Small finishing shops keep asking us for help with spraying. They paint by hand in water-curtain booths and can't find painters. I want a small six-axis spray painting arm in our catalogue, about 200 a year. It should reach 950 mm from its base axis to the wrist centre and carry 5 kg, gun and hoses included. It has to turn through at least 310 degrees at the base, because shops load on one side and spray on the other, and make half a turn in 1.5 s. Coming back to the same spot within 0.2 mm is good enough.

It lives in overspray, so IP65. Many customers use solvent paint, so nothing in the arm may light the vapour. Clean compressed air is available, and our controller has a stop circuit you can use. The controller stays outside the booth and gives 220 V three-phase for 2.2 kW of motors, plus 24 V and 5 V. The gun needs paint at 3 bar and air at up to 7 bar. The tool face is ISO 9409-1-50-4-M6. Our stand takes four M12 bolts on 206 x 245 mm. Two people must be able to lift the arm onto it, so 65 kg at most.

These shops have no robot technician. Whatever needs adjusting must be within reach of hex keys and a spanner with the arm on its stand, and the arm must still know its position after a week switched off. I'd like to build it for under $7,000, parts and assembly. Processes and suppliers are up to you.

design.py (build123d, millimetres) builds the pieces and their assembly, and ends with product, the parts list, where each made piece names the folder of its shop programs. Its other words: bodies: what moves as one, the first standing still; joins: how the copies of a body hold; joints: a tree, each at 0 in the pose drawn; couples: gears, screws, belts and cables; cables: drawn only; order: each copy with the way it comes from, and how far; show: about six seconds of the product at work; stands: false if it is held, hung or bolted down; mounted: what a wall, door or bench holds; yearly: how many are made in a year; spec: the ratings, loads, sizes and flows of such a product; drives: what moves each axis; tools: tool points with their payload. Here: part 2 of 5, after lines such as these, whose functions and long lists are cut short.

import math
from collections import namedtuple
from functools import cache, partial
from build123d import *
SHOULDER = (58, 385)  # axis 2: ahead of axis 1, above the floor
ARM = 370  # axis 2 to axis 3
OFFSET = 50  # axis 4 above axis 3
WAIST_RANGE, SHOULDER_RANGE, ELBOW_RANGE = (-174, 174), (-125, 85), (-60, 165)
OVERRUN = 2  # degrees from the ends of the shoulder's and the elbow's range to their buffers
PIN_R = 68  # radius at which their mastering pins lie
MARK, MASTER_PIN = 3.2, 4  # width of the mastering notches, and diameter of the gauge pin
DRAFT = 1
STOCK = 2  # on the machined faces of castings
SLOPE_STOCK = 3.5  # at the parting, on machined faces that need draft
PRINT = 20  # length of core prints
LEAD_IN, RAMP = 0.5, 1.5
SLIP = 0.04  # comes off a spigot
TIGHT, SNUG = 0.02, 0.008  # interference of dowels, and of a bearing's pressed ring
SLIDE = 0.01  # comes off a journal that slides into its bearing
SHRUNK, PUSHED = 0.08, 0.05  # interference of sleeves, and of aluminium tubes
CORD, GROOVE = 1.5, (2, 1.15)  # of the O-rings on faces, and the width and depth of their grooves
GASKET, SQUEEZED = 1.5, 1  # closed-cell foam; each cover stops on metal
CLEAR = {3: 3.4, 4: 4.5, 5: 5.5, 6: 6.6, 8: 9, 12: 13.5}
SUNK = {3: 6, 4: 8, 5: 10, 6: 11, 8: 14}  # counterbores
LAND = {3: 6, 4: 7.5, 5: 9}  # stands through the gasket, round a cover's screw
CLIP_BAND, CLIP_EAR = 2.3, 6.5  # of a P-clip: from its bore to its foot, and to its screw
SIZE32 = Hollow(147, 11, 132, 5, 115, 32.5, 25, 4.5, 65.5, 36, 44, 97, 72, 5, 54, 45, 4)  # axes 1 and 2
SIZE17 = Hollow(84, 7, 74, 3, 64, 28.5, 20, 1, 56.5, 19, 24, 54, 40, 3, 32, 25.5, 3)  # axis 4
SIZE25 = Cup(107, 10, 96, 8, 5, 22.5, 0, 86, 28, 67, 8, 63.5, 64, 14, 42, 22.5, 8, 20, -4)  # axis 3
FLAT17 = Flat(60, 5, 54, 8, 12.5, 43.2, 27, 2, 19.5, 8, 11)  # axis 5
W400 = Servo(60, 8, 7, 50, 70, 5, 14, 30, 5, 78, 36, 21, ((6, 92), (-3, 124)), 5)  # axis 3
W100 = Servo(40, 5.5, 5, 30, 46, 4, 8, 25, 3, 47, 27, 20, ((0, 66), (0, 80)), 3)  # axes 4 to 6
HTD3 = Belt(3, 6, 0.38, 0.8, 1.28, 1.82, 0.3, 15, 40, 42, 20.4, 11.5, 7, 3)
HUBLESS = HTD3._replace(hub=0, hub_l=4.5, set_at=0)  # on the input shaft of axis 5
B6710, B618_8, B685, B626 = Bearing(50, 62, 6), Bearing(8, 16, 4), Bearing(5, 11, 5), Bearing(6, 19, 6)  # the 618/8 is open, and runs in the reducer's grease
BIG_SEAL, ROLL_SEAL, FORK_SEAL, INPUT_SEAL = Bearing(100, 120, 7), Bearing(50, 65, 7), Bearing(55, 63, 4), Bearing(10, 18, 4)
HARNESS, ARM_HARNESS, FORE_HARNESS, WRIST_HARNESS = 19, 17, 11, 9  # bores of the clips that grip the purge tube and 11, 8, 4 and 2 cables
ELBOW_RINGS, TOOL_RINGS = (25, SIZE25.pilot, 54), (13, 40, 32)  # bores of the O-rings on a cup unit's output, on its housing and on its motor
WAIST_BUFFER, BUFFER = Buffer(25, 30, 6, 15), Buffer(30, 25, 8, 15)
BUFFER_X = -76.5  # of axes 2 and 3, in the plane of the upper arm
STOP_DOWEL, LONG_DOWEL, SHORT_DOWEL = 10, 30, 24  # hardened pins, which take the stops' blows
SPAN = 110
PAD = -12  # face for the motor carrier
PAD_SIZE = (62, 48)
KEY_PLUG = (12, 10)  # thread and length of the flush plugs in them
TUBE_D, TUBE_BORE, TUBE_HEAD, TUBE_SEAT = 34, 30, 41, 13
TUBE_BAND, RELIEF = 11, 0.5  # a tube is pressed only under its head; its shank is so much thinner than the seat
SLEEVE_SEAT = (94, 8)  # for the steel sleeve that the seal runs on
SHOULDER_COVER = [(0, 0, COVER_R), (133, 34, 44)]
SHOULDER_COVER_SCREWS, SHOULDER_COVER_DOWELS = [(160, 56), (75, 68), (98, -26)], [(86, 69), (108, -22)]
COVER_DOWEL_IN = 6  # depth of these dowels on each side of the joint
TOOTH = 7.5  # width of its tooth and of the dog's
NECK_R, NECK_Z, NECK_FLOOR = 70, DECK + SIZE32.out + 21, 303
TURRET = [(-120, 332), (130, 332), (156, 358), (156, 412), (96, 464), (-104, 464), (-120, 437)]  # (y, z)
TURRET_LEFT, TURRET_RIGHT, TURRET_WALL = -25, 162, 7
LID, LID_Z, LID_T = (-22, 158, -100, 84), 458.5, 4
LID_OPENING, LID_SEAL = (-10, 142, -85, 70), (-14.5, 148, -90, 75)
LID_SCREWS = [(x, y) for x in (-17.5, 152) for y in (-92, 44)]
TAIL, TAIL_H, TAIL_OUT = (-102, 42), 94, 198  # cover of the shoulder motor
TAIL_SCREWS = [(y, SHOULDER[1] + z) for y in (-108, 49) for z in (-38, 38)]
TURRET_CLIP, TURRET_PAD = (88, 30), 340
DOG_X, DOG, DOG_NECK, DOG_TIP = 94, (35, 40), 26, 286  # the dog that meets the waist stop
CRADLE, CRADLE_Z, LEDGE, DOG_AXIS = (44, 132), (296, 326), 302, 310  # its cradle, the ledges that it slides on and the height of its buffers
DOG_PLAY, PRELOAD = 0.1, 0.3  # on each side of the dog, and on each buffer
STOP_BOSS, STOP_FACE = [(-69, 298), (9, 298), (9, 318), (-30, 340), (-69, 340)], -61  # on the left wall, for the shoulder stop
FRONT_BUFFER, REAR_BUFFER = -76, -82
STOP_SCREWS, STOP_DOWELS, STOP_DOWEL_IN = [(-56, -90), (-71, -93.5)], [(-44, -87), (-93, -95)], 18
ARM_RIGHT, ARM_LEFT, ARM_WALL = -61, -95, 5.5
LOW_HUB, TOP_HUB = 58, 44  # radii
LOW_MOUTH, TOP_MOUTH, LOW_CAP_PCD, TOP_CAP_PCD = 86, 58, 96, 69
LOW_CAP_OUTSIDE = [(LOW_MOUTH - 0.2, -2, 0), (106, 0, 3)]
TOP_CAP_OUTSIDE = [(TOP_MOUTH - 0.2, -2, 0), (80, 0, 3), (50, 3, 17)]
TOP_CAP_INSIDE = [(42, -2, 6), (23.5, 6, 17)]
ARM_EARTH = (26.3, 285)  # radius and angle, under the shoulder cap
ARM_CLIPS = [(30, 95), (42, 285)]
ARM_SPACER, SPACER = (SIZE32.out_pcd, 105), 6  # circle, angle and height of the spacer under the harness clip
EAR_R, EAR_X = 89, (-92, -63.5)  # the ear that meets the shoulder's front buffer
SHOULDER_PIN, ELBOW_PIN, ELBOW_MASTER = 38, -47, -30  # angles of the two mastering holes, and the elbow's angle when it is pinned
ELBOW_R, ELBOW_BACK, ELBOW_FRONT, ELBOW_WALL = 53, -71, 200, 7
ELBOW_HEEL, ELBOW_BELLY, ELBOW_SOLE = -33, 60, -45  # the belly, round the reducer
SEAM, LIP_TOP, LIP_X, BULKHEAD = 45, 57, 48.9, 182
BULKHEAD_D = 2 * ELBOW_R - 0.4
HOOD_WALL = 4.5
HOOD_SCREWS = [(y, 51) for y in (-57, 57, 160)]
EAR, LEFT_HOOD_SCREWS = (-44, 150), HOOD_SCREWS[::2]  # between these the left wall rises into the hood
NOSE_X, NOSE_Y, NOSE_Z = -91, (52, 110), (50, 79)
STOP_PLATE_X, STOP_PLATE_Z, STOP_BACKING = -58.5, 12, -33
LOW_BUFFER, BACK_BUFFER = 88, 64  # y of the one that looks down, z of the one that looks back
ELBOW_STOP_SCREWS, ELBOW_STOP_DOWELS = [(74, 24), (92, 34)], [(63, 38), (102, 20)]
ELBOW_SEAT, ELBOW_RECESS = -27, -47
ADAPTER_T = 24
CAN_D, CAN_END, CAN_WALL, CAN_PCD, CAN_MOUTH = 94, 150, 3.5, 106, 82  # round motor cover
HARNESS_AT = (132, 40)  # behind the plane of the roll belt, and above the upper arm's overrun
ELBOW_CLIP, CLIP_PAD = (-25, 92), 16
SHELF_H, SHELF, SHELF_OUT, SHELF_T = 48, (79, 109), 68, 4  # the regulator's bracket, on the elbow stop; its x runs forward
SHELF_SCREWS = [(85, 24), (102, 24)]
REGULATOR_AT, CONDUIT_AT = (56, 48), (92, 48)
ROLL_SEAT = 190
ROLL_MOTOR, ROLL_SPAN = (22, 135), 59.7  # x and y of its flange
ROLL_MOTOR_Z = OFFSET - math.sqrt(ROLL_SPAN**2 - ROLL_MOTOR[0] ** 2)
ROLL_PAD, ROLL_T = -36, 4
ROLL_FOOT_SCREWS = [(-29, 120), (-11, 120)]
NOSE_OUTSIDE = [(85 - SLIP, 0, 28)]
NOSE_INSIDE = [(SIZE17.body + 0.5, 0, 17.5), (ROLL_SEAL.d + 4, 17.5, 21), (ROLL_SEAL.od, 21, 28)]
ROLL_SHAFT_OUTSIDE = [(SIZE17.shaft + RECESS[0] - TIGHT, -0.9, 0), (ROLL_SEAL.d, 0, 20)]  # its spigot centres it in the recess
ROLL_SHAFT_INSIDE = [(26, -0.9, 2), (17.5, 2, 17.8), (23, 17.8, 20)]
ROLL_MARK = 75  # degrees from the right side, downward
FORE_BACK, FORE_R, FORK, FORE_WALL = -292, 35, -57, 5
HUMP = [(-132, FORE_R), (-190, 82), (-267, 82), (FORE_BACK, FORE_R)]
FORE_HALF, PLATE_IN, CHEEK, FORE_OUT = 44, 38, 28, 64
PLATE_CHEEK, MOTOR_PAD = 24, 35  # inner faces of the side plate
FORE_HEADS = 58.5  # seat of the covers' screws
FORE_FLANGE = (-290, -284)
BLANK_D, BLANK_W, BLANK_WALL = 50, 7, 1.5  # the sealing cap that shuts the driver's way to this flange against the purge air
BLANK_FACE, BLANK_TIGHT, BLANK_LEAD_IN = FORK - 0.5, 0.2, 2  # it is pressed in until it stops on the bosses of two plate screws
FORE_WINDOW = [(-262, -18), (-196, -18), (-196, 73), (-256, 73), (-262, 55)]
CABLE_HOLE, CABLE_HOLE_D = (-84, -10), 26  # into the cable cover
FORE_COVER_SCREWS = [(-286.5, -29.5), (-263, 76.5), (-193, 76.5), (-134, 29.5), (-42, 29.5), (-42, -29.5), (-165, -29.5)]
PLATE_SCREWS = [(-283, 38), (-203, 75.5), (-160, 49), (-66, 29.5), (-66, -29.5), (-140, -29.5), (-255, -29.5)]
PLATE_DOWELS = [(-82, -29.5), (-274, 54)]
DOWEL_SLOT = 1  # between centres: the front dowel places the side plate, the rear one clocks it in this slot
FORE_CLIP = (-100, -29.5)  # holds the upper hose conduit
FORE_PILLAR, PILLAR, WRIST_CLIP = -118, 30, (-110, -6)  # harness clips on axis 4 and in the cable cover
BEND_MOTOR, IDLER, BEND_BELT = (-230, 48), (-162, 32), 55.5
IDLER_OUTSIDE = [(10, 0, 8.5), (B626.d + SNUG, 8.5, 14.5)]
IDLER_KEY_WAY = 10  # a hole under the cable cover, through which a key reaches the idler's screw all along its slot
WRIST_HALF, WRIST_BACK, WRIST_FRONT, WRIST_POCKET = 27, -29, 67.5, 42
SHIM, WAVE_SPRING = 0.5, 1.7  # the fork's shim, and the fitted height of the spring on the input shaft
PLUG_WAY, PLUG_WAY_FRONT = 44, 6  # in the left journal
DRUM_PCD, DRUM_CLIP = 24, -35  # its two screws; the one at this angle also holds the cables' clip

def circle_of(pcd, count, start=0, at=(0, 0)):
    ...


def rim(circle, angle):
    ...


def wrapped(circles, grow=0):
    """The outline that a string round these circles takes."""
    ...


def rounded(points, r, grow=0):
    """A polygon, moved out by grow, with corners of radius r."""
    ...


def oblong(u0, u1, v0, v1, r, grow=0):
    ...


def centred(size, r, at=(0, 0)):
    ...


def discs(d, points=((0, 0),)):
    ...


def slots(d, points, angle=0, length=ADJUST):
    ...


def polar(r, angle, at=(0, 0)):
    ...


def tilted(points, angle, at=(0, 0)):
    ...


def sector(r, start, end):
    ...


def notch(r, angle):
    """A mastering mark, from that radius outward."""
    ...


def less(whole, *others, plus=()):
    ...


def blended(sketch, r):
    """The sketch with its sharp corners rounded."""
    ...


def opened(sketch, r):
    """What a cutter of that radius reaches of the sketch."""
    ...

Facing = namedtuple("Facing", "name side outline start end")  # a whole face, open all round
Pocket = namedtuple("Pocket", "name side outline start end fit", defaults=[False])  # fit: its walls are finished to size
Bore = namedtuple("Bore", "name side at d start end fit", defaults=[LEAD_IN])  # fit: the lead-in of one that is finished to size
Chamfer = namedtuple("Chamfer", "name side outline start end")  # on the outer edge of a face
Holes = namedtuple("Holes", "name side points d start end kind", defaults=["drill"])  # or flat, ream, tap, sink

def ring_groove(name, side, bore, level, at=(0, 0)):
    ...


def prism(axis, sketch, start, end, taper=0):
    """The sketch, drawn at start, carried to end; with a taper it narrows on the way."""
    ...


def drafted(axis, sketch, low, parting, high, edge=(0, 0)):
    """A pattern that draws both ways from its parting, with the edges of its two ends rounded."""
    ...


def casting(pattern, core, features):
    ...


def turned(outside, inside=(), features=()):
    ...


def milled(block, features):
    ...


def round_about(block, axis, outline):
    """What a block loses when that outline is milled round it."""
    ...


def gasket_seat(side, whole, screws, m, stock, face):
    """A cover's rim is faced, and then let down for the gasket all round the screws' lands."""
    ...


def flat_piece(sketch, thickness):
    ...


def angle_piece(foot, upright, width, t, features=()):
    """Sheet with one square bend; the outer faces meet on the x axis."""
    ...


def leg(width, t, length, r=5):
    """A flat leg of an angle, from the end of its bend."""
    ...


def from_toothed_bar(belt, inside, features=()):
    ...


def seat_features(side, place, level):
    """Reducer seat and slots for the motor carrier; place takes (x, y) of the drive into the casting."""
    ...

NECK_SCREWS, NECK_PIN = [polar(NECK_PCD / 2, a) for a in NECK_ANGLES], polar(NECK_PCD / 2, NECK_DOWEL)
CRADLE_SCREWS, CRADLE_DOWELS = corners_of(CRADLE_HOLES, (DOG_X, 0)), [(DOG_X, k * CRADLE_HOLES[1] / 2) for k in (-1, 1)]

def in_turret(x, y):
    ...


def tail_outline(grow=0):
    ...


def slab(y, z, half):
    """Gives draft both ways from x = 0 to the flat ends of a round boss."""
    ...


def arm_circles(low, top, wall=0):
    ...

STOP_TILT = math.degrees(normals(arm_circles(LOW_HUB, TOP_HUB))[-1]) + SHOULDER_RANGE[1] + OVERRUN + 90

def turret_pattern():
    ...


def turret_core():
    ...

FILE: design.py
def turret_features():
    cover = [(*in_turret(x, y), r) for x, y, r in SHOULDER_COVER]
    return [Facing("neck", "-Z", discs(2 * NECK_R + 4), NECK_Z - SLOPE_STOCK, NECK_Z),
            Bore("cable hole", "-Z", (0, 0), TUBE_D, NECK_Z, NECK_FLOOR + 4, 0),
            Bore("pilot", "-Z", (0, 0), 50, NECK_Z, NECK_Z + 3.5),
            Holes("waist screws", "-Z", NECK_SCREWS, CLEAR[6], NECK_Z, NECK_FLOOR + 1),
            Holes("dowel", "-Z", [NECK_PIN], 6 + SLIDE, NECK_Z, NECK_Z + 7, "ream"),
            Pocket("seat of the cradle", "-Z", centred((CRADLE[0] + 25, CRADLE[1] + 30), 11, (DOG_X + 12, 0)), CRADLE_Z[1] - 4, CRADLE_Z[1]),
            Holes("cradle's screws", "-Z", CRADLE_SCREWS, 6, CRADLE_Z[1], TURRET_PAD + 3, "tap"),
            Holes("cradle's dowels", "-Z", CRADLE_DOWELS, STOP_DOWEL - TIGHT, CRADLE_Z[1], TURRET_PAD + 2, "ream"),
            Pocket("lid recess", "+Z", oblong(*LID, 6.5), TURRET[4][1] + 1, LID_Z + SQUEEZED),
            Pocket("gasket rebate", "+Z", oblong(*LID_SEAL, 12), LID_Z + SQUEEZED, LID_Z),
            Pocket("lid opening", "+Z", oblong(*LID_OPENING, 12), LID_Z, LID_Z - 11),
            Holes("lid screws", "+Z", LID_SCREWS, 4, LID_Z + SQUEEZED, LID_Z - 8, "tap"),
            Holes("spot faces", "+Z", [at for at in NECK_SCREWS if at[0] > TURRET_LEFT], 18, TURRET[0][1] + 12, NECK_FLOOR, "flat"),
            Holes("seat of the harness clip", "+Z", [TURRET_CLIP], 18, TURRET_PAD + 4, TURRET_PAD, "flat"),
            Holes("clip screw", "-Z", [TURRET_CLIP], 4, CRADLE_Z[1], TURRET_PAD + 4, "tap"),
            Pocket("seat of the stop", "-X", oblong(STOP_BOSS[0][0] - 12, NECK_R - 12, NECK_Z - 16, STOP_BOSS[-1][1] + 12, 11), STOP_FACE - STOCK, STOP_FACE),
            Pocket("face for the outer screws", "-X", oblong(STOP_BOSS[1][0], NECK_R - 20, NECK_FLOOR, NECK_FLOOR + 12, 4.2), STOP_FACE, TURRET_LEFT - 15),
            Holes("stop screws", "-X", tilted(STOP_SCREWS, STOP_TILT, SHOULDER), 8, STOP_FACE, STOP_FACE + 22, "tap"),
            Holes("stop dowels", "-X", tilted(STOP_DOWELS, STOP_TILT, SHOULDER), STOP_DOWEL - TIGHT, STOP_FACE, STOP_FACE + STOP_DOWEL_IN, "ream"),
            Pocket("cover seat", "-X", wrapped(cover, 1.5), TURRET_LEFT - STOCK, TURRET_LEFT),
            *seat_features("-X", in_turret, TURRET_LEFT),
            Holes("cover screws", "-X", [in_turret(*p) for p in SHOULDER_COVER_SCREWS], 4, TURRET_LEFT, TURRET_LEFT + 12, "tap"),
            Holes("cover dowels", "-X", [in_turret(*p) for p in SHOULDER_COVER_DOWELS], 4 - TIGHT, TURRET_LEFT, TURRET_LEFT + COVER_DOWEL_IN, "ream"),
            Facing("right side", "+X", rounded(TURRET, 8), TURRET_RIGHT + STOCK, TURRET_RIGHT),
            Pocket("carrier pad", "+X", centred((PAD_SIZE[0] + 8, PAD_SIZE[1] + 8), 11, in_turret(SPAN - 8, 0)), TURRET_LEFT - PAD + STOCK, TURRET_LEFT - PAD),
            Holes("cover screws", "+X", TAIL_SCREWS, 4, TURRET_RIGHT, TURRET_RIGHT - 13, "tap")]


def make_turret():
    return casting(turret_pattern(), turret_core(), turret_features())


# The dog slides between two buffers in a cradle under the turret's floor. So the waist has its whole range, and still a buffer at each end of it
DOG_ROOM = DOG[1] + 2 * (WAIST_BUFFER.length - PRELOAD)
CRADLE_BLOCK = ((DOG_X - CRADLE[0] / 2, -CRADLE[1] / 2, CRADLE_Z[0]), (DOG_X + CRADLE[0] / 2, CRADLE[1] / 2, CRADLE_Z[1]))
CRADLE_HEADS = CRADLE_Z[0] + 6.5
DOG_BLOCK = ((DOG_X - DOG[0] / 2 + DOG_PLAY, -DOG[1] / 2, DOG_TIP), (DOG_X + DOG[0] / 2 - DOG_PLAY, DOG[1] / 2, CRADLE_Z[1] - DOG_PLAY))


def cradle_features():
    low, high = CRADLE_Z
    room = centred((DOG[0], DOG_ROOM), 4.2, (DOG_X, 0))
    ledges = [centred((DOG[0] - DOG_NECK, DOG[1] + 10), 1, (DOG_X + k * DOG[0] / 2, 0)) for k in (-1, 1)]
    return [Pocket("room for the dog", "+Z", room, high, LEDGE), Holes("screws", "+Z", CRADLE_SCREWS, CLEAR[6], high, low - 0.5),
            Holes("dowels", "+Z", CRADLE_DOWELS, STOP_DOWEL + SLIDE, high, high - SHORT_DOWEL / 2 - 1, "ream"),
            Pocket("slot", "-Z", opened(less(room, *ledges), 4.1), low, LEDGE + 0.5), Holes("screw heads", "-Z", CRADLE_SCREWS, SUNK[6], low, CRADLE_HEADS, "flat")]


def make_stop_cradle():
    return milled(CRADLE_BLOCK, cradle_features())


def dog_features():
    flanks = [centred((DOG[1], 30), 3.1, (k * (DOG[1] + TOOTH) / 2, CRADLE_Z[0] - 15)) for k in (-1, 1)]
    rebate, neck = oblong(-DOG[1], DOG[1], DOG_TIP - 12, LEDGE + DOG_PLAY, 11), DOG_NECK / 2 - 3 * DOG_PLAY
    return [*(f for side, s, face in (("-X", -1, DOG_BLOCK[0][0]), ("+X", 1, DOG_BLOCK[1][0])) for f in (
                Pocket("rebate", side, rebate, face, DOG_X + s * neck), Pocket("tooth", side, less(flanks[0], plus=flanks[1:]), DOG_X + s * neck, DOG_X - s * 0.5))),
            *(Holes("buffer", side, [(DOG_X, DOG_AXIS)], WAIST_BUFFER.m, s * DOG[1] / 2, s * (DOG[1] / 2 - WAIST_BUFFER.stud - 2), "tap") for side, s in (("-Y", -1), ("+Y", 1)))]


def make_stop_dog():
    return milled(DOG_BLOCK, dog_features())


# The upper arm's back meets the shoulder stop's rear buffer, and its ear the front one. The stop's sole is level
STOP_OUT, FRONT_SEAT, REAR_SEAT = 2 * BUFFER_X - STOP_FACE, -BUFFER.length, -LOW_HUB - BUFFER.length
STOP_OUTLINE = [(FRONT_SEAT, -65), (-58, -72), (-63, REAR_SEAT), (-102, REAR_SEAT), (-102, -113), (FRONT_SEAT, -96)]
STOP_BLOCK = ((STOP_OUT - 4, -104, -115.5), (STOP_FACE, FRONT_SEAT + 2, -62.5))


def shoulder_stop_features():
    deep, waste = BUFFER.stud + 2, opened(round_about(STOP_BLOCK, "X", rounded(STOP_OUTLINE, 1)), 6.1)
    return [Pocket("outline", "+X", waste, STOP_FACE, STOP_OUT - 0.5),
            Holes("screws", "+X", STOP_SCREWS, CLEAR[8], STOP_FACE, STOP_OUT - 0.5), Holes("dowels", "+X", STOP_DOWELS, STOP_DOWEL + SLIDE, STOP_FACE, STOP_OUT - 0.5, "ream"),
            Pocket("stub's rim", "-X", waste, STOP_BLOCK[0][0], STOP_OUT), Facing("outside", "-X", rounded(STOP_OUTLINE, 1, 2), STOP_BLOCK[0][0], STOP_OUT),
            Holes("front buffer", "+Y", [(BUFFER_X, FRONT_BUFFER)], BUFFER.m, FRONT_SEAT, FRONT_SEAT - deep, "tap"),
            Holes("rear buffer", "+Z", [(BUFFER_X, REAR_BUFFER)], BUFFER.m, REAR_SEAT, REAR_SEAT - deep, "tap")]


def make_shoulder_stop():
    return milled(STOP_BLOCK, shoulder_stop_features())


def lid_flat():
    return less(oblong(*LID, 6.5, -0.4), discs(CLEAR[4], LID_SCREWS))


def make_turret_lid():
    return flat_piece(lid_flat(), LID_T)


def lid_gasket_flat():
    return less(oblong(*LID_SEAL, 12, -0.3), oblong(*LID_OPENING, 12))


def make_lid_gasket():
    return flat_piece(lid_gasket_flat(), GASKET)


TAIL_RIM = TURRET_RIGHT + SQUEEZED
EAR_T = 4  # flanges of the two motor covers


def tail_flange(grow=0):
    return oblong(TAIL_SCREWS[0][0] - 6, TAIL_SCREWS[2][0] + 6, SHOULDER[1] - TAIL_H / 2 - 1.5, SHOULDER[1] + TAIL_H / 2 + 1.5, 5, grow)


def tail_cover_pattern():
    with BuildPart() as pattern:
        add(drafted("X", tail_outline(), TAIL_RIM - STOCK, TAIL_RIM - STOCK, TAIL_OUT, (0, 2.5)))
        add(prism("X", tail_flange(), TAIL_RIM - STOCK, TAIL_RIM + EAR_T, DRAFT))
        fillet(pattern.faces().filter_by(Plane.YZ).sort_by(Axis.X)[1].inner_wires()[0].edges(), 1.2)
    return pattern.part


def tail_cover_core():
    return drafted("X", tail_outline(-CAN_WALL), TAIL_RIM - STOCK, TAIL_RIM - STOCK, TAIL_OUT - CAN_WALL, (0, 2))


def tail_cover_features():
    return [*gasket_seat("-X", tail_flange, TAIL_SCREWS, 4, TAIL_RIM - STOCK, TAIL_RIM), Holes("screws", "-X", TAIL_SCREWS, CLEAR[4], TURRET_RIGHT, TAIL_RIM + EAR_T + 0.5)]


def make_shoulder_motor_cover():
    return casting(tail_cover_pattern(), tail_cover_core(), tail_cover_features())


def tail_gasket_flat():
    return less(tail_flange(), tail_outline(-2.5), discs(LAND[4] + 0.4, TAIL_SCREWS))


def make_shoulder_gasket():
    return flat_piece(tail_gasket_flat(), GASKET)


# ================================================================ upper arm: axis 2 on the x axis, axis 3 above it
LOW_FACE, TOP_FACE = TURRET_LEFT - SIZE32.out, ELBOW_SEAT - SIZE25.out  # the two reducers' outputs
ARM_PARTING = (ARM_LEFT + ARM_RIGHT) / 2
ARM_TOP = (0, ARM)
TOP_HEADS = TOP_FACE - 6
ELBOW_PIN_AT = polar(PIN_R, ELBOW_PIN, ARM_TOP)


EAR_FACE = STOP_TILT - 90 - (SHOULDER_RANGE[0] - OVERRUN)


def ear():
    """Its radial face meets the shoulder's front buffer"""
    return blended(sector(EAR_R, EAR_FACE - 2, EAR_FACE + 30), 2)


def anvil():
    """A wedge on the front flank, which meets the elbow's low buffer squarely. The rear flank meets the other one, and lies flat on it at full stroke"""
    low, r = NOSE_Z[0] - BUFFER.length, BUFFER.d / 2 + 2
    points = [(LOW_BUFFER - 2 * r, low), (LOW_BUFFER - 2 * r, 0), (LOW_BUFFER + 2 * r, 0), (LOW_BUFFER + r, low)]
    return rounded(tilted(points, ELBOW_RANGE[0] - OVERRUN, ARM_TOP), 3)


def arm_outline(low, top, wall=0):
    return wrapped(arm_circles(low, top, wall))


def upper_arm_pattern():
    with BuildPart() as pattern:
        add(drafted("X", arm_outline(LOW_HUB, TOP_HUB), ARM_LEFT + 1, ARM_PARTING, ARM_RIGHT, (6, 4)))
        add(prism("X", discs(LOW_CAP_OUTSIDE[1][0] + 2), ARM_PARTING, ARM_LEFT - STOCK, DRAFT))
        add(prism("X", discs(TOP_CAP_OUTSIDE[1][0] + 2, [ARM_TOP]), ARM_PARTING, ARM_LEFT - STOCK, DRAFT))
        add(prism("X", discs(BIG_SEAL.d), ARM_PARTING, LOW_FACE + STOCK, DRAFT))
        for outline in (ear(), anvil()):
            add(drafted("X", outline, EAR_X[0], ARM_PARTING, EAR_X[1]))
        add(prism("X", discs(SIZE25.out_d, [ARM_TOP]), ARM_PARTING, TOP_FACE + 2.5 + STOCK, DRAFT))
    return pattern.part


def upper_arm_core():
    with BuildPart() as core:
        add(drafted("X", arm_outline(LOW_MOUTH / 2 - 3, TOP_MOUTH / 2 - 3, ARM_WALL), ARM_LEFT + 1 + ARM_WALL, ARM_PARTING, ARM_RIGHT - ARM_WALL + 0.5, (3, 3)))
        add(prism("X", discs(13, [ELBOW_PIN_AT]), ARM_LEFT, ARM_RIGHT), mode=Mode.SUBTRACT)
        add(prism("X", discs(LOW_MOUTH - 4), ARM_RIGHT - 4, ARM_LEFT - STOCK - PRINT, DRAFT))
        add(prism("X", discs(TOP_MOUTH - 4, [ARM_TOP]), ARM_RIGHT - 4, ARM_LEFT - STOCK - PRINT, DRAFT))
        add(prism("X", discs(TUBE_D - 4), ARM_PARTING, LOW_FACE + PRINT, DRAFT))
    return core.part


def upper_arm_features():
    top_screws = circle_of(SIZE25.out_pcd, SIZE25.n, SIZE25.out_start, ARM_TOP)
    stock, floor, pins = LOW_FACE + STOCK, LOW_FACE - TUBE_SEAT, [polar(PIN_R, SHOULDER_PIN), ELBOW_PIN_AT]
    return [Facing("shoulder cap face", "-X", discs(112), ARM_LEFT - STOCK, ARM_LEFT),
            Facing("elbow cap face", "-X", discs(86, [ARM_TOP]), ARM_LEFT - STOCK, ARM_LEFT),
            Bore("shoulder mouth", "-X", (0, 0), LOW_MOUTH, ARM_LEFT, LOW_FACE - TUBE_SEAT),
            Bore("elbow mouth", "-X", ARM_TOP, TOP_MOUTH, ARM_LEFT, ARM_RIGHT - 3),
            Bore("tube seat", "-X", (0, 0), TUBE_D, LOW_FACE - TUBE_SEAT, stock + 1),
            Holes("screw heads", "-X", top_screws, SUNK[8], ARM_RIGHT - 3, TOP_HEADS, "flat"),
            Holes("way to the elbow motor's end screw", "-X", [ARM_TOP], KEY_PLUG[0], ARM_RIGHT - 3, TOP_FACE + 8.5, "tap"),
            Holes("earth screw", "-X", circle_of(2 * ARM_EARTH[0], 1, ARM_EARTH[1]), 5, LOW_FACE - TUBE_SEAT, LOW_FACE - TUBE_SEAT + 8.5, "tap"),
            Holes("cap screws", "-X", circle_of(LOW_CAP_PCD, 4) + circle_of(TOP_CAP_PCD, 4, 45, ARM_TOP), 4, ARM_LEFT, ARM_LEFT + 11, "tap"),
            Pocket("land where the gate was", "-X", oblong(-32, 32, -LOW_HUB - 24, -LOW_HUB + 1, 11), ARM_LEFT, ARM_RIGHT),
            Pocket("face of the ear", "-X", rounded(tilted([(LOW_HUB, 0), (LOW_HUB, -30), (EAR_R + 12, -30), (EAR_R + 12, 0)], EAR_FACE), 4.2), ARM_LEFT, ARM_RIGHT + 0.5),
            Holes("clip screws", "-X", ARM_CLIPS, 4, ARM_LEFT + 1, ARM_LEFT + 8, "tap"),
            Holes("harness clip's screw", "-X", [polar(ARM_SPACER[0] / 2, ARM_SPACER[1])], 4, floor, floor + 8, "tap"),
            Holes("ways for the gauge pin", "-X", pins, MASTER_PIN + 1, ARM_LEFT + 1, ARM_PARTING),
            Facing("shoulder boss", "+X", discs(110), stock, LOW_FACE),
            Pocket("seat of the seal sleeve", "+X", less(discs(BIG_SEAL.d + 30), discs(SLEEVE_SEAT[0] + SHRUNK)), LOW_FACE, LOW_FACE - SLEEVE_SEAT[1]),
            Holes("mastering pins", "+X", pins, MASTER_PIN, ARM_RIGHT, ARM_PARTING - 1, "ream"),
            Bore("shaft relief", "+X", (0, 0), SIZE32.shaft + 4, LOW_FACE, LOW_FACE - 2, 0),
            Facing("elbow spigot", "+X", discs(SIZE25.out_d + 4, [ARM_TOP]), TOP_FACE + 2.5 + STOCK, TOP_FACE + 2.5),
            Pocket("elbow boss", "+X", less(discs(SIZE25.out_d + 12, [ARM_TOP]), discs(SIZE25.centre - SLIP, [ARM_TOP])), TOP_FACE + 2.5, TOP_FACE),
            ring_groove("groove for the O-ring", "+X", ELBOW_RINGS[0], TOP_FACE, ARM_TOP),
            Holes("shoulder screws", "+X", circle_of(SIZE32.out_pcd, 12), CLEAR[5], LOW_FACE, LOW_FACE - TUBE_SEAT - 1),
            Holes("elbow screws", "+X", top_screws, CLEAR[8], TOP_FACE, TOP_HEADS - 1)]


def make_upper_arm():
    return casting(upper_arm_pattern(), upper_arm_core(), upper_arm_features())


def shoulder_cap_features():
    return [Holes("screws", "+Z", circle_of(LOW_CAP_PCD, 4), CLEAR[4], 3, -0.5)]


def make_shoulder_cap():
    return turned(LOW_CAP_OUTSIDE, (), shoulder_cap_features())


def elbow_cap_features():
    return [Holes("screws", "+Z", circle_of(TOP_CAP_PCD, 4, 45), CLEAR[4], 3, -0.5), Holes("conduit fitting", "+Z", [(0, 0)], 25, 17, 3, "tap")]


def make_elbow_cap():
    return turned(TOP_CAP_OUTSIDE, TOP_CAP_INSIDE, elbow_cap_features())


# ================================================================ elbow: axis 3 on the x axis, the forearm toward +y
ROLL_AXIS = (0, OFFSET)
CAN_SCREWS = circle_of(CAN_PCD, 4, 45)
ELBOW_TOP = LIP_TOP + STOCK

ELBOW_PIN_HOLE = polar(PIN_R, ELBOW_PIN - ELBOW_MASTER)


def elbow_outline(front, top, wall=0):
    r, hollow = 4 + wall, 30
    blend = math.sqrt((ELBOW_BELLY + hollow) ** 2 - (hollow - ELBOW_SOLE) ** 2) + 12
    return wrapped([(ELBOW_BACK + r, ELBOW_HEEL + r, r), (0, 0, ELBOW_BELLY), (blend, ELBOW_SOLE - hollow, -hollow), (front - r, ELBOW_SOLE + r, r), (front - r, top - r, r), (ELBOW_BACK + r, top - r, r)], -wall)


def elbow_pattern():
    front = ELBOW_FRONT + SLOPE_STOCK
    with BuildPart() as pattern:
        add(drafted("X", elbow_outline(front, ELBOW_TOP), -ELBOW_R, 0, ELBOW_R, (2, 2)))
        add(prism("Y", discs(BULKHEAD_D, [ROLL_AXIS]), BULKHEAD - 9, front + 1) & slab((BULKHEAD - SLOPE_STOCK, front), (-30, 120), ELBOW_R))
        add(prism("X", discs(14, [ELBOW_PIN_HOLE]), -ELBOW_R, STOP_PLATE_X, 5))
    return pattern.part


def elbow_core():
    inner = ELBOW_R - ELBOW_WALL
    room = elbow_outline(BULKHEAD + 3, ELBOW_TOP + PRINT + 5, 5)
    with BuildPart() as core:
        add(drafted("X", room, -inner, 0, inner, (3, 3)))
        add(prism("X", discs(SIZE25.od + 5), 0, ELBOW_SEAT + STOCK, DRAFT))
        add(prism("X", less(discs(SIZE25.od + 9), oblong(-99, 99, LIP_TOP, 99, 1)), -ELBOW_R, ELBOW_SEAT + STOCK, DRAFT), mode=Mode.SUBTRACT)
        for side, screws in ((-1, LEFT_HOOD_SCREWS), (1, HOOD_SCREWS)):
            for y, z in screws:
                add(prism("X", centred((16, 16), 4, (y, z - 1)), side * ELBOW_R, side * (inner - 5), 5), mode=Mode.SUBTRACT)
        add(prism("X", oblong(108, 138, ROLL_PAD - 8, ROLL_PAD + STOCK, 2), -ELBOW_R, ELBOW_R), mode=Mode.SUBTRACT)
        add(prism("X", centred((14, 12), 3, (ELBOW_CLIP[1], CLIP_PAD - 5)), -ELBOW_R, ELBOW_CLIP[0] + 6, DRAFT), mode=Mode.SUBTRACT)
        add(prism("X", oblong(EAR[0] + 80, NOSE_Y[1] + 1, STOP_PLATE_Z - 2, ELBOW_TOP + 3, 3), -ELBOW_R, STOP_BACKING, DRAFT), mode=Mode.SUBTRACT)
        add(prism("X", discs(SIZE25.body - 2 * STOCK), 0, -ELBOW_R - PRINT, DRAFT))
        add(prism("X", discs(CAN_MOUTH - 2 * STOCK), 0, ELBOW_R + PRINT, DRAFT))
    return core.part


def can_flange(grow=0):
    return blended(less(discs(CAN_D + 1 + 2 * grow), plus=[discs(13 + 2 * grow, CAN_SCREWS)]), 3)


def elbow_features():
    wide = ELBOW_R + 14
    ledge = less(oblong(-wide, wide, ELBOW_BACK - 14, BULKHEAD, 6.5), oblong(-LIP_X, LIP_X, ELBOW_BACK + 6.5, BULKHEAD + 9, 2), oblong(-wide - 9, -ELBOW_R + 9, *EAR, 2))
    reliefs = [discs(12.4, [(-LIP_X - 4.3, y + s * 4.3) for y, s in zip(EAR, (-1, 1))]), oblong(-wide, wide, BULKHEAD - 12.4, BULKHEAD, 6.1)]
    return [Pocket("lips and back of the bulkhead", "+Z", oblong(-wide, wide, ELBOW_BACK - 14, BULKHEAD, 11), OFFSET + ELBOW_R, LIP_TOP),
            Pocket("ledge for the hood", "+Z", less(opened(ledge, 6.1), plus=reliefs), LIP_TOP, SEAM),
            Pocket("pad of the roll motor", "+Z", opened(less(oblong(-45.5, 45.5, 102, 150, 11), oblong(-wide, STOP_BACKING + 0.5, 0, NOSE_Y[1] + 1.5, 1)), 10.1), ROLL_PAD + STOCK, ROLL_PAD),
            Pocket("pad of the harness clip", "+Z", oblong(STOP_BACKING + 0.5, ELBOW_CLIP[0] + 20, ELBOW_CLIP[1] - 16, ELBOW_CLIP[1] + 16, 6.2), CLIP_PAD + 1.5, CLIP_PAD),
            Holes("clip screw", "+Z", [ELBOW_CLIP], 4, CLIP_PAD, CLIP_PAD - 13, "tap"),
            Holes("bracket screws", "-Z", ROLL_FOOT_SCREWS, 4, ELBOW_SOLE, ROLL_PAD + 1.5, "tap"),
            Bore("recess for the screw heads", "-X", (0, 0), SIZE25.od, -ELBOW_R, ELBOW_RECESS, 0),
            Bore("reducer seat", "-X", (0, 0), SIZE25.body, ELBOW_RECESS, ELBOW_SEAT + 3),
            Pocket("reducer face", "+X", discs(SIZE25.od + 2), ELBOW_SEAT + STOCK + 1, ELBOW_SEAT),
            Holes("reducer screws", "-X", circle_of(SIZE25.pcd, SIZE25.n, SIZE25.start), CLEAR[5], ELBOW_RECESS, ELBOW_SEAT + 3),
            Holes("conduit fitting", "-X", [HARNESS_AT], 25, -ELBOW_R, -ELBOW_R + ELBOW_WALL + 3, "tap"),
            Holes("hood screws", "-X", LEFT_HOOD_SCREWS, 4, -LIP_X, -LIP_X + 9.5, "tap"),
            Pocket("seat of the stop", "-X", oblong(NOSE_Y[0] - 2, NOSE_Y[1] + 2, STOP_PLATE_Z - 2, LIP_TOP + 9, 4.2), -ELBOW_R, -LIP_X),
            Holes("stop screws", "-X", ELBOW_STOP_SCREWS, 8, -LIP_X, STOP_BACKING + 2.5, "tap"),
            Holes("stop dowels", "-X", ELBOW_STOP_DOWELS, STOP_DOWEL - TIGHT, -LIP_X, STOP_BACKING + 1, "ream"),
            Holes("mastering pin", "-X", [ELBOW_PIN_HOLE], MASTER_PIN, STOP_PLATE_X, STOP_PLATE_X + 7, "ream"),
            Bore("motor opening", "+X", (0, 0), CAN_MOUTH, ELBOW_R, ELBOW_R - ELBOW_WALL - 1, 0),
            Holes("cover screws", "+X", CAN_SCREWS, 4, ELBOW_R, ELBOW_R - ELBOW_WALL - 1.5, "tap"),
            Holes("hood screws", "+X", HOOD_SCREWS, 4, LIP_X, LIP_X - 9.5, "tap"),
            Facing("front", "+Y", oblong(-ELBOW_R, ELBOW_R, ELBOW_SOLE, OFFSET + ELBOW_R, 2, 2), ELBOW_FRONT + SLOPE_STOCK, ELBOW_FRONT),
            Bore("ring seat", "+Y", ROLL_AXIS, 85, ELBOW_FRONT, ROLL_SEAT),
            Bore("reducer seat", "+Y", ROLL_AXIS, SIZE17.body, ROLL_SEAT, BULKHEAD - 4),
            Holes("reducer screws", "+Y", circle_of(SIZE17.pcd, 12, 0, ROLL_AXIS), 3, ROLL_SEAT, BULKHEAD - 5, "tap")]


def make_elbow_housing():
    return casting(elbow_pattern(), elbow_core(), elbow_features())


ELBOW_STOP_BLOCK = ((NOSE_X, NOSE_Y[0], STOP_PLATE_Z), (NOSE_X + 45, NOSE_Y[1], NOSE_Z[1]))


def elbow_stop_features():
    return [Facing("seat", "+X", oblong(*NOSE_Y, STOP_PLATE_Z, NOSE_Z[1], 1, 2), ELBOW_STOP_BLOCK[1][0], -LIP_X),
            Holes("screws", "+X", ELBOW_STOP_SCREWS, CLEAR[8], -LIP_X, STOP_PLATE_X - 0.5), Holes("dowels", "+X", ELBOW_STOP_DOWELS, STOP_DOWEL + SLIDE, -LIP_X, STOP_PLATE_X - 1, "ream"),
            Pocket("room for the upper arm", "-X", oblong(NOSE_Y[0] - 22, NOSE_Y[1] + 22, STOP_PLATE_Z - 22, NOSE_Z[0], 11), NOSE_X, STOP_PLATE_X),
            Holes("countersinks", "-X", ELBOW_STOP_SCREWS, 18.4, STOP_PLATE_X, STOP_PLATE_X + 9.2, "sink"),
            Holes("regulator bracket", "-X", [(y, SHELF_H + z) for y, z in SHELF_SCREWS], 5, NOSE_X, NOSE_X + 8, "tap"),
            Holes("low buffer", "+Z", [(BUFFER_X, LOW_BUFFER)], BUFFER.m, NOSE_Z[1], NOSE_Z[0] - 2.5, "tap"),
            Holes("back buffer", "-Y", [(BUFFER_X, BACK_BUFFER)], BUFFER.m, NOSE_Y[0], NOSE_Y[0] + BUFFER.stud + 2, "tap")]


def make_elbow_stop():
    return milled(ELBOW_STOP_BLOCK, elbow_stop_features())


def shelf_legs():
    table = oblong(REGULATOR_AT[0] - 18, CONDUIT_AT[0] + 20, SHELF_OUT - 40, SHELF_OUT, 6)
    return (less(leg(SHELF, SHELF_T, SHELF_OUT - 10), discs(12.5, [REGULATOR_AT]), discs(25.5, [CONDUIT_AT]), plus=[table]),
            less(leg(SHELF, SHELF_T, SHELF_SCREWS[0][1] + 8), discs(CLEAR[5], SHELF_SCREWS)))


def make_regulator_bracket():
    return angle_piece(*shelf_legs(), SHELF, SHELF_T)


HOOD_END = BULKHEAD - 0.3


def arch(r, low):
    """A half round on axis 4, on legs with draft."""
    right, left = (rim((*ROLL_AXIS, r), math.radians(a)) for a in (DRAFT, 180 - DRAFT))
    foot = right[0] + (right[1] - low) * math.tan(math.radians(DRAFT))
    with BuildSketch() as sketch:
        with BuildLine():
            Polyline(right, (foot, low), (-foot, low), left)
            ThreePointArc(left, (0, OFFSET + r), right)
        make_face()
    return sketch.sketch


def vault(r, back, front):
    """A half-round length with draft on its ends and a rounded back edge."""
    with BuildPart() as solid:
        add(prism("Y", arch(r, SEAM - STOCK), back - 1, front + 1))
        add(prism("Z", oblong(-r - 9, r + 9, back, front, 1), SEAM - STOCK, OFFSET + r + 1, DRAFT), mode=Mode.INTERSECT)
        fillet(solid.faces().sort_by(Axis.Y)[0].edges().sort_by(Axis.Z)[1:], 2)
    return solid.part


def hood_pattern():
    return vault(ELBOW_R, ELBOW_BACK, HOOD_END + STOCK + 1)


def hood_core():
    """It leaves a ledge, which seals on the thick wall behind the elbow stop."""
    with BuildPart() as core:
        add(vault(ELBOW_R - HOOD_WALL, ELBOW_BACK + HOOD_WALL + 1, HOOD_END + PRINT))
        add(prism("Z", oblong(-ELBOW_R - 9, -LIP_X + 6, NOSE_Y[0] - 9, NOSE_Y[1] + 9, 3), OFFSET + ELBOW_R, SEAM - STOCK, DRAFT), mode=Mode.SUBTRACT)
    return core.part


def hood_features():
    return [Facing("rim", "-Z", oblong(-ELBOW_R, ELBOW_R, ELBOW_BACK, HOOD_END + STOCK, 2, 4), SEAM - STOCK - 1, SEAM),
            Pocket("lands", "-Z", oblong(-LIP_X - 0.05, LIP_X + 0.05, ELBOW_BACK + 4, HOOD_END + 12, 4.5), SEAM, LIP_TOP + 0.5),
            Pocket("notch", "-Z", oblong(-ELBOW_R - 8, -ELBOW_R + 12, EAR[0] - 0.3, EAR[1] + 0.3, 4.5), SEAM, LIP_TOP + 0.3),
            Pocket("front edge", "-Z", oblong(-ELBOW_R - 14, ELBOW_R + 14, HOOD_END, HOOD_END + 24, 11), SEAM, OFFSET + ELBOW_R + 0.5),
            Pocket("flat behind the elbow stop", "-X", oblong(NOSE_Y[0] - 1.5, NOSE_Y[1] + 1.5, SEAM, NOSE_Z[1] + 6, 6.2), -ELBOW_R, 0.7 - LIP_X),
            Holes("screws", "-X", LEFT_HOOD_SCREWS, CLEAR[4], -ELBOW_R, -LIP_X + 1),
            Holes("screws", "+X", HOOD_SCREWS, CLEAR[4], ELBOW_R, LIP_X - 1)]


def make_elbow_hood():
    return casting(hood_pattern(), hood_core(), hood_features())


CAN_RIM = ELBOW_R + SQUEEZED


def can_pattern():
    with BuildPart() as pattern:
        add(drafted("X", discs(CAN_D), CAN_RIM - STOCK, CAN_RIM - STOCK, CAN_END, (0, 2.5)))
        add(prism("X", can_flange(), CAN_RIM - STOCK, CAN_RIM + EAR_T, DRAFT))
    return pattern.part


def can_core():
    return drafted("X", discs(CAN_D - 2 * CAN_WALL), CAN_RIM - STOCK, CAN_RIM - STOCK, CAN_END - CAN_WALL, (0, 2))


def can_features():
    return [*gasket_seat("-X", lambda grow: discs(CAN_PCD + 13 + 2 * grow), CAN_SCREWS, 4, CAN_RIM - STOCK, CAN_RIM),
            Holes("screws", "-X", CAN_SCREWS, CLEAR[4], ELBOW_R, CAN_RIM + EAR_T + 0.5)]


def make_elbow_motor_cover():
    return casting(can_pattern(), can_core(), can_features())


def can_gasket_flat():
    return less(can_flange(), discs(CAN_MOUTH + 2), discs(LAND[4] + 0.4, CAN_SCREWS))


def make_elbow_gasket():
    return flat_piece(can_gasket_flat(), GASKET)


ADAPTER_OUTSIDE = [(SIZE25.od, 0, 12), (81, 12, ADAPTER_T)]
ADAPTER_INSIDE = [(SIZE25.pilot + 2 * GROOVE[0], 0, GROOVE[1]), (SIZE25.pilot, GROOVE[1], SIZE25.pilot_l + 0.5), (W400.pilot, SIZE25.pilot_l + 0.5, ADAPTER_T)]


def adapter_features():
    return [Holes("reducer screws", "+Z", circle_of(SIZE25.pcd, SIZE25.n, SIZE25.start), 5, 12, -2, "tap"),
            Holes("motor screws", "+Z", circle_of(W400.pcd, 4, 45), W400.m, ADAPTER_T, ADAPTER_T - 10.5, "tap"), ring_groove("groove for the motor's O-ring", "+Z", ELBOW_RINGS[2], ADAPTER_T)]


def make_elbow_motor_flange():
    return turned(ADAPTER_OUTSIDE, ADAPTER_INSIDE, adapter_features())


ROLL_WIDTH = (-43, 38)
ROLL_PILOT = (-ROLL_MOTOR[0], ROLL_MOTOR_Z - ROLL_PAD)


def roll_bracket_legs():
    foot = less(leg(ROLL_WIDTH, ROLL_T, 27), slots(CLEAR[4], [(-x, ROLL_MOTOR[1] + ROLL_T - y) for x, y in ROLL_FOOT_SCREWS]))
    return foot, less(leg(ROLL_WIDTH, ROLL_T, 20), discs(W100.pilot + 0.3, [ROLL_PILOT]), plus=[leg((ROLL_WIDTH[0], 0), ROLL_T, ROLL_PILOT[1] + 22, 3)])


def roll_bracket_features():
    return [Holes("motor screws", "-Y", circle_of(W100.pcd, 4, 45, ROLL_PILOT), 4, 0, ROLL_T + 1.5, "tap")]


def make_roll_motor_bracket():
    return angle_piece(*roll_bracket_legs(), ROLL_WIDTH, ROLL_T, roll_bracket_features())


ROLL_PULLEY_INSIDE = [(SIZE17.in_d, -3, 0), (SIZE17.bore, 0, 8)]


def roll_pulley_features():
    return [Holes("screws", "-Z", circle_of(SIZE17.in_pcd, 6), CLEAR[3], 0, 8.5)]


def make_roll_pulley():
    return from_toothed_bar(HTD3, ROLL_PULLEY_INSIDE, roll_pulley_features())


# of acetal, so that the cables slide in it as they twist
ROLL_TUBE_OUTSIDE = [(ROLL_SHAFT_INSIDE[1][0] - RELIEF, -86, -TUBE_BAND), (ROLL_SHAFT_INSIDE[1][0] + SHRUNK, -TUBE_BAND, 0), (22.5, 0, 2)]
ROLL_TUBE_INSIDE = [(14, -86, 2)]


def make_roll_tube():
    return turned(ROLL_TUBE_OUTSIDE, ROLL_TUBE_INSIDE)


def nose_features():
    screws = circle_of(SIZE17.pcd, 12)
    return [Holes("screw heads", "+Z", screws, SUNK[3], 28, 21, "flat"), Holes("screws", "+Z", screws, CLEAR[3], 21, -0.5),
            Pocket("mastering notch", "+Z", notch(39, ROLL_MARK), 28, 25)]


def make_roll_bearing_ring():
    return turned(NOSE_OUTSIDE, NOSE_INSIDE, nose_features())


def roll_shaft_features():
    return [Holes("screws", "+Z", circle_of(SIZE17.out_pcd, 12), CLEAR[3], 20, -0.5)]


def make_roll_shaft():
    return turned(ROLL_SHAFT_OUTSIDE, ROLL_SHAFT_INSIDE, roll_shaft_features())


# ================================================================ forearm: axis 4 on the y axis, axis 5 on the x axis
FORE_PARTING, FORE_GATE = -(FORE_HALF + CHEEK) / 2, -150
SPLINE_SEAT = WRIST_HALF + FLAT17.length
SPLINE_SCREWS = circle_of(FLAT17.pcd, FLAT17.n, 22.5)
SPLINE_HOLDERS, HOUSING_SCREWS = SPLINE_SCREWS[::4], [at for k, at in enumerate(SPLINE_SCREWS) if k % 4]  # two hold the spline, six the input housing too
INPUT_BEARING, INPUT_SPIGOT = SPLINE_SEAT + 1.8, 46
INPUT_SHOULDER = INPUT_BEARING + B618_8.width
LEFT_SEAL = CHEEK + FORK_SEAL.width
LEFT_BEARING, RIGHT_BEARING = LEFT_SEAL + SHIM, PLATE_CHEEK + FORK_SEAL.width  # their inner faces, behind the seals
FORE_INNER = -FORE_HALF + 6


def fore_body(grow=0, front=FORK):
    return rounded([(FORE_BACK, -FORE_R), (front, -FORE_R), (front, FORE_R), *HUMP], 7, grow)


def fore_outline(grow=0):
    return less(less(fore_body(grow, 9), oblong(0, 60, -60, 60, 1)), plus=[discs(2 * (FORE_R + grow))])


def forearm_pattern():
    with BuildPart() as pattern:
        add(drafted("X", fore_outline(0.6), -FORE_HALF - STOCK, FORE_PARTING, -CHEEK + STOCK))
        add(prism("X", fore_body(0.6), FORE_PARTING, PLATE_IN + STOCK, DRAFT))
    return pattern.part


def forearm_room():
    return opened(less(fore_body(-FORE_WALL - 0.5), discs(12, PLATE_SCREWS + PLATE_DOWELS), oblong(FORE_BACK, FORE_FLANGE[1] + STOCK, -40, 34, 1)), 3)


def forearm_core():
    with BuildPart() as core:
        add(prism("X", forearm_room(), PLATE_IN + STOCK, FORE_INNER, DRAFT / 2))
        fillet(core.faces().sort_by(Axis.X)[0].edges(), 2)
        add(prism("X", rounded(FORE_WINDOW, 6), 0 - CHEEK, -FORE_HALF - STOCK - PRINT, DRAFT))
    return core.part


def forearm_features():
    return [Facing("left side", "-X", fore_outline(3), -FORE_HALF - STOCK, -FORE_HALF),
            Holes("cover screws", "-X", FORE_COVER_SCREWS, 3, -FORE_HALF, -FORE_HALF + 7, "tap"),
            Holes("harness clips", "-X", [(FORE_PILLAR, -FORE_HARNESS / 2 - CLIP_EAR), WRIST_CLIP], 4, -FORE_HALF, FORE_INNER + 1.5, "tap"),
            Bore("way into the cable cover", "-X", CABLE_HOLE, CABLE_HOLE_D, -FORE_HALF, FORE_INNER + 1.5),
            Holes("way to the idler screw", "-X", [IDLER], IDLER_KEY_WAY, -FORE_HALF, FORE_INNER + 1.5),
            Pocket("land where the gate was", "-X", oblong(FORE_GATE - 34, FORE_GATE + 34, -FORE_R - 24, -FORE_R - 0.2, 11), -FORE_HALF, FORE_PARTING + 6),
            Facing("right side", "+X", fore_body(3), PLATE_IN + STOCK, PLATE_IN),
            Pocket("cheek", "+X", oblong(FORK + 1, FORE_R + 12, -FORE_R - 12, FORE_R + 12, 11), -CHEEK + STOCK, -CHEEK),
            Bore("cable way", "+X", (0, 0), B6710.od - 4, -CHEEK, -FORE_HALF - 1, 0),
            Bore("seal seat", "+X", (0, 0), FORK_SEAL.od, -CHEEK, -LEFT_SEAL),
            Bore("bearing seat", "+X", (0, 0), B6710.od - SNUG, -LEFT_SEAL, -LEFT_BEARING - B6710.width, 0.3),
            Pocket("face for the screw heads", "+X", oblong(FORE_FLANGE[1], FORE_FLANGE[1] + 14, -29, 29, 6.2), PLATE_IN, -25),
            Holes("plate screws", "+X", PLATE_SCREWS, 4, PLATE_IN, PLATE_IN - 12, "tap"),
            Holes("dowels", "+X", PLATE_DOWELS, 4 - TIGHT, PLATE_IN, PLATE_IN - 7, "ream"),
            Bore("cable hole", "-Y", (0, 0), 18, FORE_BACK - 1, FORE_FLANGE[1] + 3, 0),
            Bore("spot face", "-Y", (0, 0), 56, FORE_BACK - 1, FORE_BACK + 0.3, 0),
            Bore("pilot", "-Y", (0, 0), ROLL_SEAL.d + SLIP, FORE_BACK + 0.3, FORE_FLANGE[0]),
            Holes("shaft screws", "-Y", circle_of(SIZE17.out_pcd, 12), CLEAR[3], FORE_FLANGE[0], FORE_FLANGE[1] + 1),
            Pocket("mastering notch", "-Y", notch(33, -ROLL_MARK), FORE_BACK - 1, FORE_BACK + 5),
            Bore("way for the driver", "+Y", (0, 0), BLANK_D, FORK + 1, BLANK_FACE - BLANK_W, BLANK_LEAD_IN)]


def make_forearm():
    return casting(forearm_pattern(), forearm_core(), forearm_features())


PLATE_BLOCK = ((PLATE_CHEEK - 1, FORE_BACK - 3, -FORE_R - 3), (FORE_HALF + 8, FORE_R + 3, HUMP[1][1] + 3))


def side_plate_features():
    whole = oblong(PLATE_BLOCK[0][1], PLATE_BLOCK[1][1], PLATE_BLOCK[0][2], PLATE_BLOCK[1][2], 14, 22)
    front, rear = PLATE_DOWELS
    in_line = math.degrees(math.atan2(rear[1] - front[1], rear[0] - front[0]))
    return [Facing("inner side", "-X", whole, PLATE_CHEEK - 1, PLATE_CHEEK),
            Pocket("motor pad", "-X", less(whole, discs(2 * FORE_R)), PLATE_CHEEK, MOTOR_PAD),
            Pocket("joint face", "-X", less(whole, discs(2 * FORE_R), centred((W100.frame + 2,) * 2, 5, BEND_MOTOR)), MOTOR_PAD, PLATE_IN),
            Pocket("outline", "-X", round_about(PLATE_BLOCK, "X", fore_outline()), PLATE_IN, FORE_HALF + 0.5),
            Chamfer("cheek", "-X", discs(2 * FORE_R), PLATE_CHEEK, PLATE_CHEEK + LEAD_IN),
            Pocket("mastering notch", "-X", notch(FORE_R - 1, 0), PLATE_CHEEK, PLATE_CHEEK + 6),
            Bore("seal seat", "-X", (0, 0), FORK_SEAL.od, PLATE_CHEEK, RIGHT_BEARING),
            Bore("bearing seat", "-X", (0, 0), B6710.od - SNUG, RIGHT_BEARING, RIGHT_BEARING + B6710.width, 0.3),
            Bore("spline seat", "-X", (0, 0), FLAT17.od, RIGHT_BEARING + B6710.width, SPLINE_SEAT, 0.3),
            Bore("seat of the input housing", "-X", (0, 0), INPUT_SPIGOT, SPLINE_SEAT, FORE_HALF + 1, 0.3),
            Bore("motor pilot", "-X", BEND_MOTOR, W100.pilot, MOTOR_PAD, FORE_HALF + 1),
            Pocket("idler slot", "-X", slots(CLEAR[3], [IDLER], 90), PLATE_IN, FORE_HALF + 0.5),
            Pocket("slot for the rear dowel", "-X", slots(4 + TIGHT, [rear], in_line, DOWEL_SLOT), PLATE_IN, FORE_HALF + 0.5, True),
            Holes("motor screws", "-X", circle_of(W100.pcd, 4, 45, BEND_MOTOR), 4, MOTOR_PAD, FORE_HALF + 1.5, "tap"),
            Holes("front dowel", "-X", [front], 4 + TIGHT, PLATE_IN, FORE_HALF + 1, "ream"),
            Facing("cover face", "+X", whole, FORE_HALF + 8, FORE_HALF),
            Bore("mouth for the O-ring", "+X", (0, 0), INPUT_SPIGOT, FORE_HALF, FORE_HALF - 3 * LEAD_IN),
            Holes("spline screws", "+X", SPLINE_SCREWS, CLEAR[3], FORE_HALF, SPLINE_SEAT - 0.5),
            Holes("small countersinks", "+X", SPLINE_HOLDERS, 6.9, FORE_HALF, FORE_HALF - 3.45, "sink"),
            Holes("plate screws", "+X", PLATE_SCREWS, CLEAR[4], FORE_HALF, PLATE_IN - 0.5),
            Holes("countersinks", "+X", PLATE_SCREWS, 9.2, FORE_HALF, FORE_HALF - 4.6, "sink"),
            Holes("cover screws", "+X", FORE_COVER_SCREWS, 3, FORE_HALF, PLATE_IN - 1, "tap")]


def make_side_plate():
    return milled(PLATE_BLOCK, side_plate_features())


FORE_COVER_H = FORE_OUT - FORE_HALF - SQUEEZED
FORE_COVER_SKIN = 3


def fore_cover_room(bosses=()):
    return opened(less(fore_outline(-FORE_COVER_SKIN), discs(11, FORE_COVER_SCREWS), *bosses), 4.2)


def fore_cover_block(hand):
    x = sorted((-3 * hand, hand * (FORE_COVER_H + 5)))
    return (x[0], *PLATE_BLOCK[0][1:]), (x[1], *PLATE_BLOCK[1][1:])


def fore_cover_features(hand):
    """hand: 1 for the belt cover on the right, -1 for the cable cover on the left, which carries a hose clip. The rim lies on x = 0."""
    block, (inner, outer) = fore_cover_block(hand), ("-X", "+X")[::hand]
    whole = lambda grow: oblong(block[0][1], block[1][1], block[0][2], block[1][2], 2, grow)
    top = hand * FORE_COVER_H
    clip = [Holes("clip screw", outer, [FORE_CLIP], 4, top, -hand * 1.5, "tap")] if hand < 0 else []
    return [*gasket_seat(inner, whole, FORE_COVER_SCREWS, 3, -3 * hand, 0),
            Pocket("outline", inner, round_about(block, "X", fore_outline()), 0, top + hand * 0.5),
            Pocket("room", inner, fore_cover_room([discs(10, [FORE_CLIP])] if clip else []), 0, top - hand * FORE_COVER_SKIN),
            Holes("screws", inner, FORE_COVER_SCREWS, CLEAR[3], -hand * SQUEEZED, top + hand * 0.5),
            Facing("outside", outer, whole(2), top + hand * 5, top),
            Chamfer("outer edge", outer, fore_outline(), top, top - hand * 2 * LEAD_IN),
            Holes("screw heads", outer, FORE_COVER_SCREWS, SUNK[3], top, top - hand * (FORE_OUT - FORE_HEADS), "flat"), *clip]


def make_belt_cover():
    return milled(fore_cover_block(1), fore_cover_features(1))


def make_cable_cover():
    return milled(fore_cover_block(-1), fore_cover_features(-1))


def fore_gasket_flat():
    return less(fore_outline(), fore_cover_room(), discs(LAND[3] + 0.4, FORE_COVER_SCREWS))


def make_forearm_gasket():
    return flat_piece(fore_gasket_flat(), GASKET)


def idler_features():
    return [Holes("screw", "-Z", [(0, 0)], 3, 0, IDLER_OUTSIDE[1][2] + 1, "tap")]


def make_idler_post():
    return turned(IDLER_OUTSIDE, (), idler_features())


# Input of axis 5, along z from the wrist centre. Housing, bearing, seal, shaft and wave generator are built on the bench,
# and are turned in through the side plate once the two splines are in mesh
PULLEY_SEAT, HOUSING_FACE = BEND_BELT - HUBLESS.hub_l, FORE_HALF + 3
INPUT_OUTSIDE = [(B685.d - SLIDE, 24, 32), (B618_8.d + SNUG, 32, INPUT_SHOULDER), (INPUT_SEAL.d, INPUT_SHOULDER, PULLEY_SEAT), (B618_8.d - TIGHT, PULLEY_SEAT, BEND_BELT + HUBLESS.hub_l)]
INPUT_FLAT = 3.3  # from the axis
PILOT_BEARING, INPUT_SEAL_AT = WRIST_HALF - 3.5, PULLEY_SEAT - 1 - INPUT_SEAL.width
HOUSING_NOSE, SPIGOT_END = SPLINE_SEAT + 0.2, SPLINE_SEAT + 0.8
HOUSING_OUTSIDE = [(22, HOUSING_NOSE, SPIGOT_END), (INPUT_SPIGOT - TIGHT, SPIGOT_END, FORE_HALF), (61, FORE_HALF, HOUSING_FACE), (24, HOUSING_FACE, PULLEY_SEAT - 1)]
HOUSING_INSIDE = [(B618_8.od - SNUG, HOUSING_NOSE, INPUT_SHOULDER), (13.5, INPUT_SHOULDER, INPUT_SEAL_AT), (INPUT_SEAL.od, INPUT_SEAL_AT, PULLEY_SEAT - 1)]
INPUT_RING = (44, 1)  # O-ring on the housing's spigot
INPUT_GROOVE = (INPUT_SPIGOT - 1.5, 41.4, 42.7)
# A light spiral retaining ring for a 16 bore, in its standard groove, holds the bearing against the wave generator's pull into the cup
RETAINER_WALL, RETAINER_T, RETAINER_GAP = 1.14, 0.46, 3
RETAINER_GROOVE = (16.7, INPUT_BEARING - 0.6, INPUT_BEARING)


def input_shaft_features():
    flat = oblong(INPUT_FLAT, 12, -8, 8, 3.5)
    return [Pocket("flat for the wave generator", "-Z", flat, 32, SPLINE_SEAT - 0.3), Pocket("flat for the set screw", "+Z", flat, INPUT_OUTSIDE[-1][2], PULLEY_SEAT + 1)]


def make_bend_input_shaft():
    return turned(INPUT_OUTSIDE, (), input_shaft_features())


def input_housing_features():
    return [Holes("screws", "+Z", HOUSING_SCREWS, CLEAR[3], HOUSING_FACE, FORE_HALF - 0.5)]


def make_input_housing():
    with BuildPart() as housing:
        add(turned(HOUSING_OUTSIDE, HOUSING_INSIDE, input_housing_features()))
        add(prism("Z", less(discs(INPUT_SPIGOT + 1), discs(INPUT_GROOVE[0])), *INPUT_GROOVE[1:]), mode=Mode.SUBTRACT)
        add(prism("Z", discs(RETAINER_GROOVE[0]), *RETAINER_GROOVE[1:]), mode=Mode.SUBTRACT)
    return housing.part


# ================================================================ wrist: axis 5 on the x axis, axis 6 on the y axis
# The fork bearings are pressed into the cheeks, and the journals slide into them. A hardened sleeve on each is the seal's track and the bearing's shoulder.
# A shim between the left sleeve and its bearing is chosen so that the side plate, screwed down, takes up the two bearings' play and no more.
JOURNAL, JOURNAL_ENDS = B6710.d - SLIDE, (-LEFT_BEARING - B6710.width, RIGHT_BEARING + B6710.width)
WRIST_RIGHT = PLATE_CHEEK - 1  # where the side plate's cheek lies beside it
FORK_SLEEVE_OUTSIDE, FORK_SLEEVE_INSIDE = [(FORK_SEAL.d, 0, FORK_SEAL.width + 1)], [(B6710.d - 0.06, 0, FORK_SEAL.width + 1)]
WRIST_BLOCK = ((JOURNAL_ENDS[0] - 1, WRIST_BACK - 1, -WRIST_HALF), (JOURNAL_ENDS[1] + 1, WRIST_FRONT + 1, WRIST_HALF))


def make_fork_sleeve():
    return turned(FORK_SLEEVE_OUTSIDE, FORK_SLEEVE_INSIDE)


DRUM_SCREWS = [polar(DRUM_PCD / 2, k * DRUM_CLIP) for k in (1, -1)]


def plug_way(*outlines):
    return opened(less(outlines[0], oblong(PLUG_WAY_FRONT, PLUG_WAY, -PLUG_WAY, PLUG_WAY, 1), plus=outlines[1:]), 4.1)
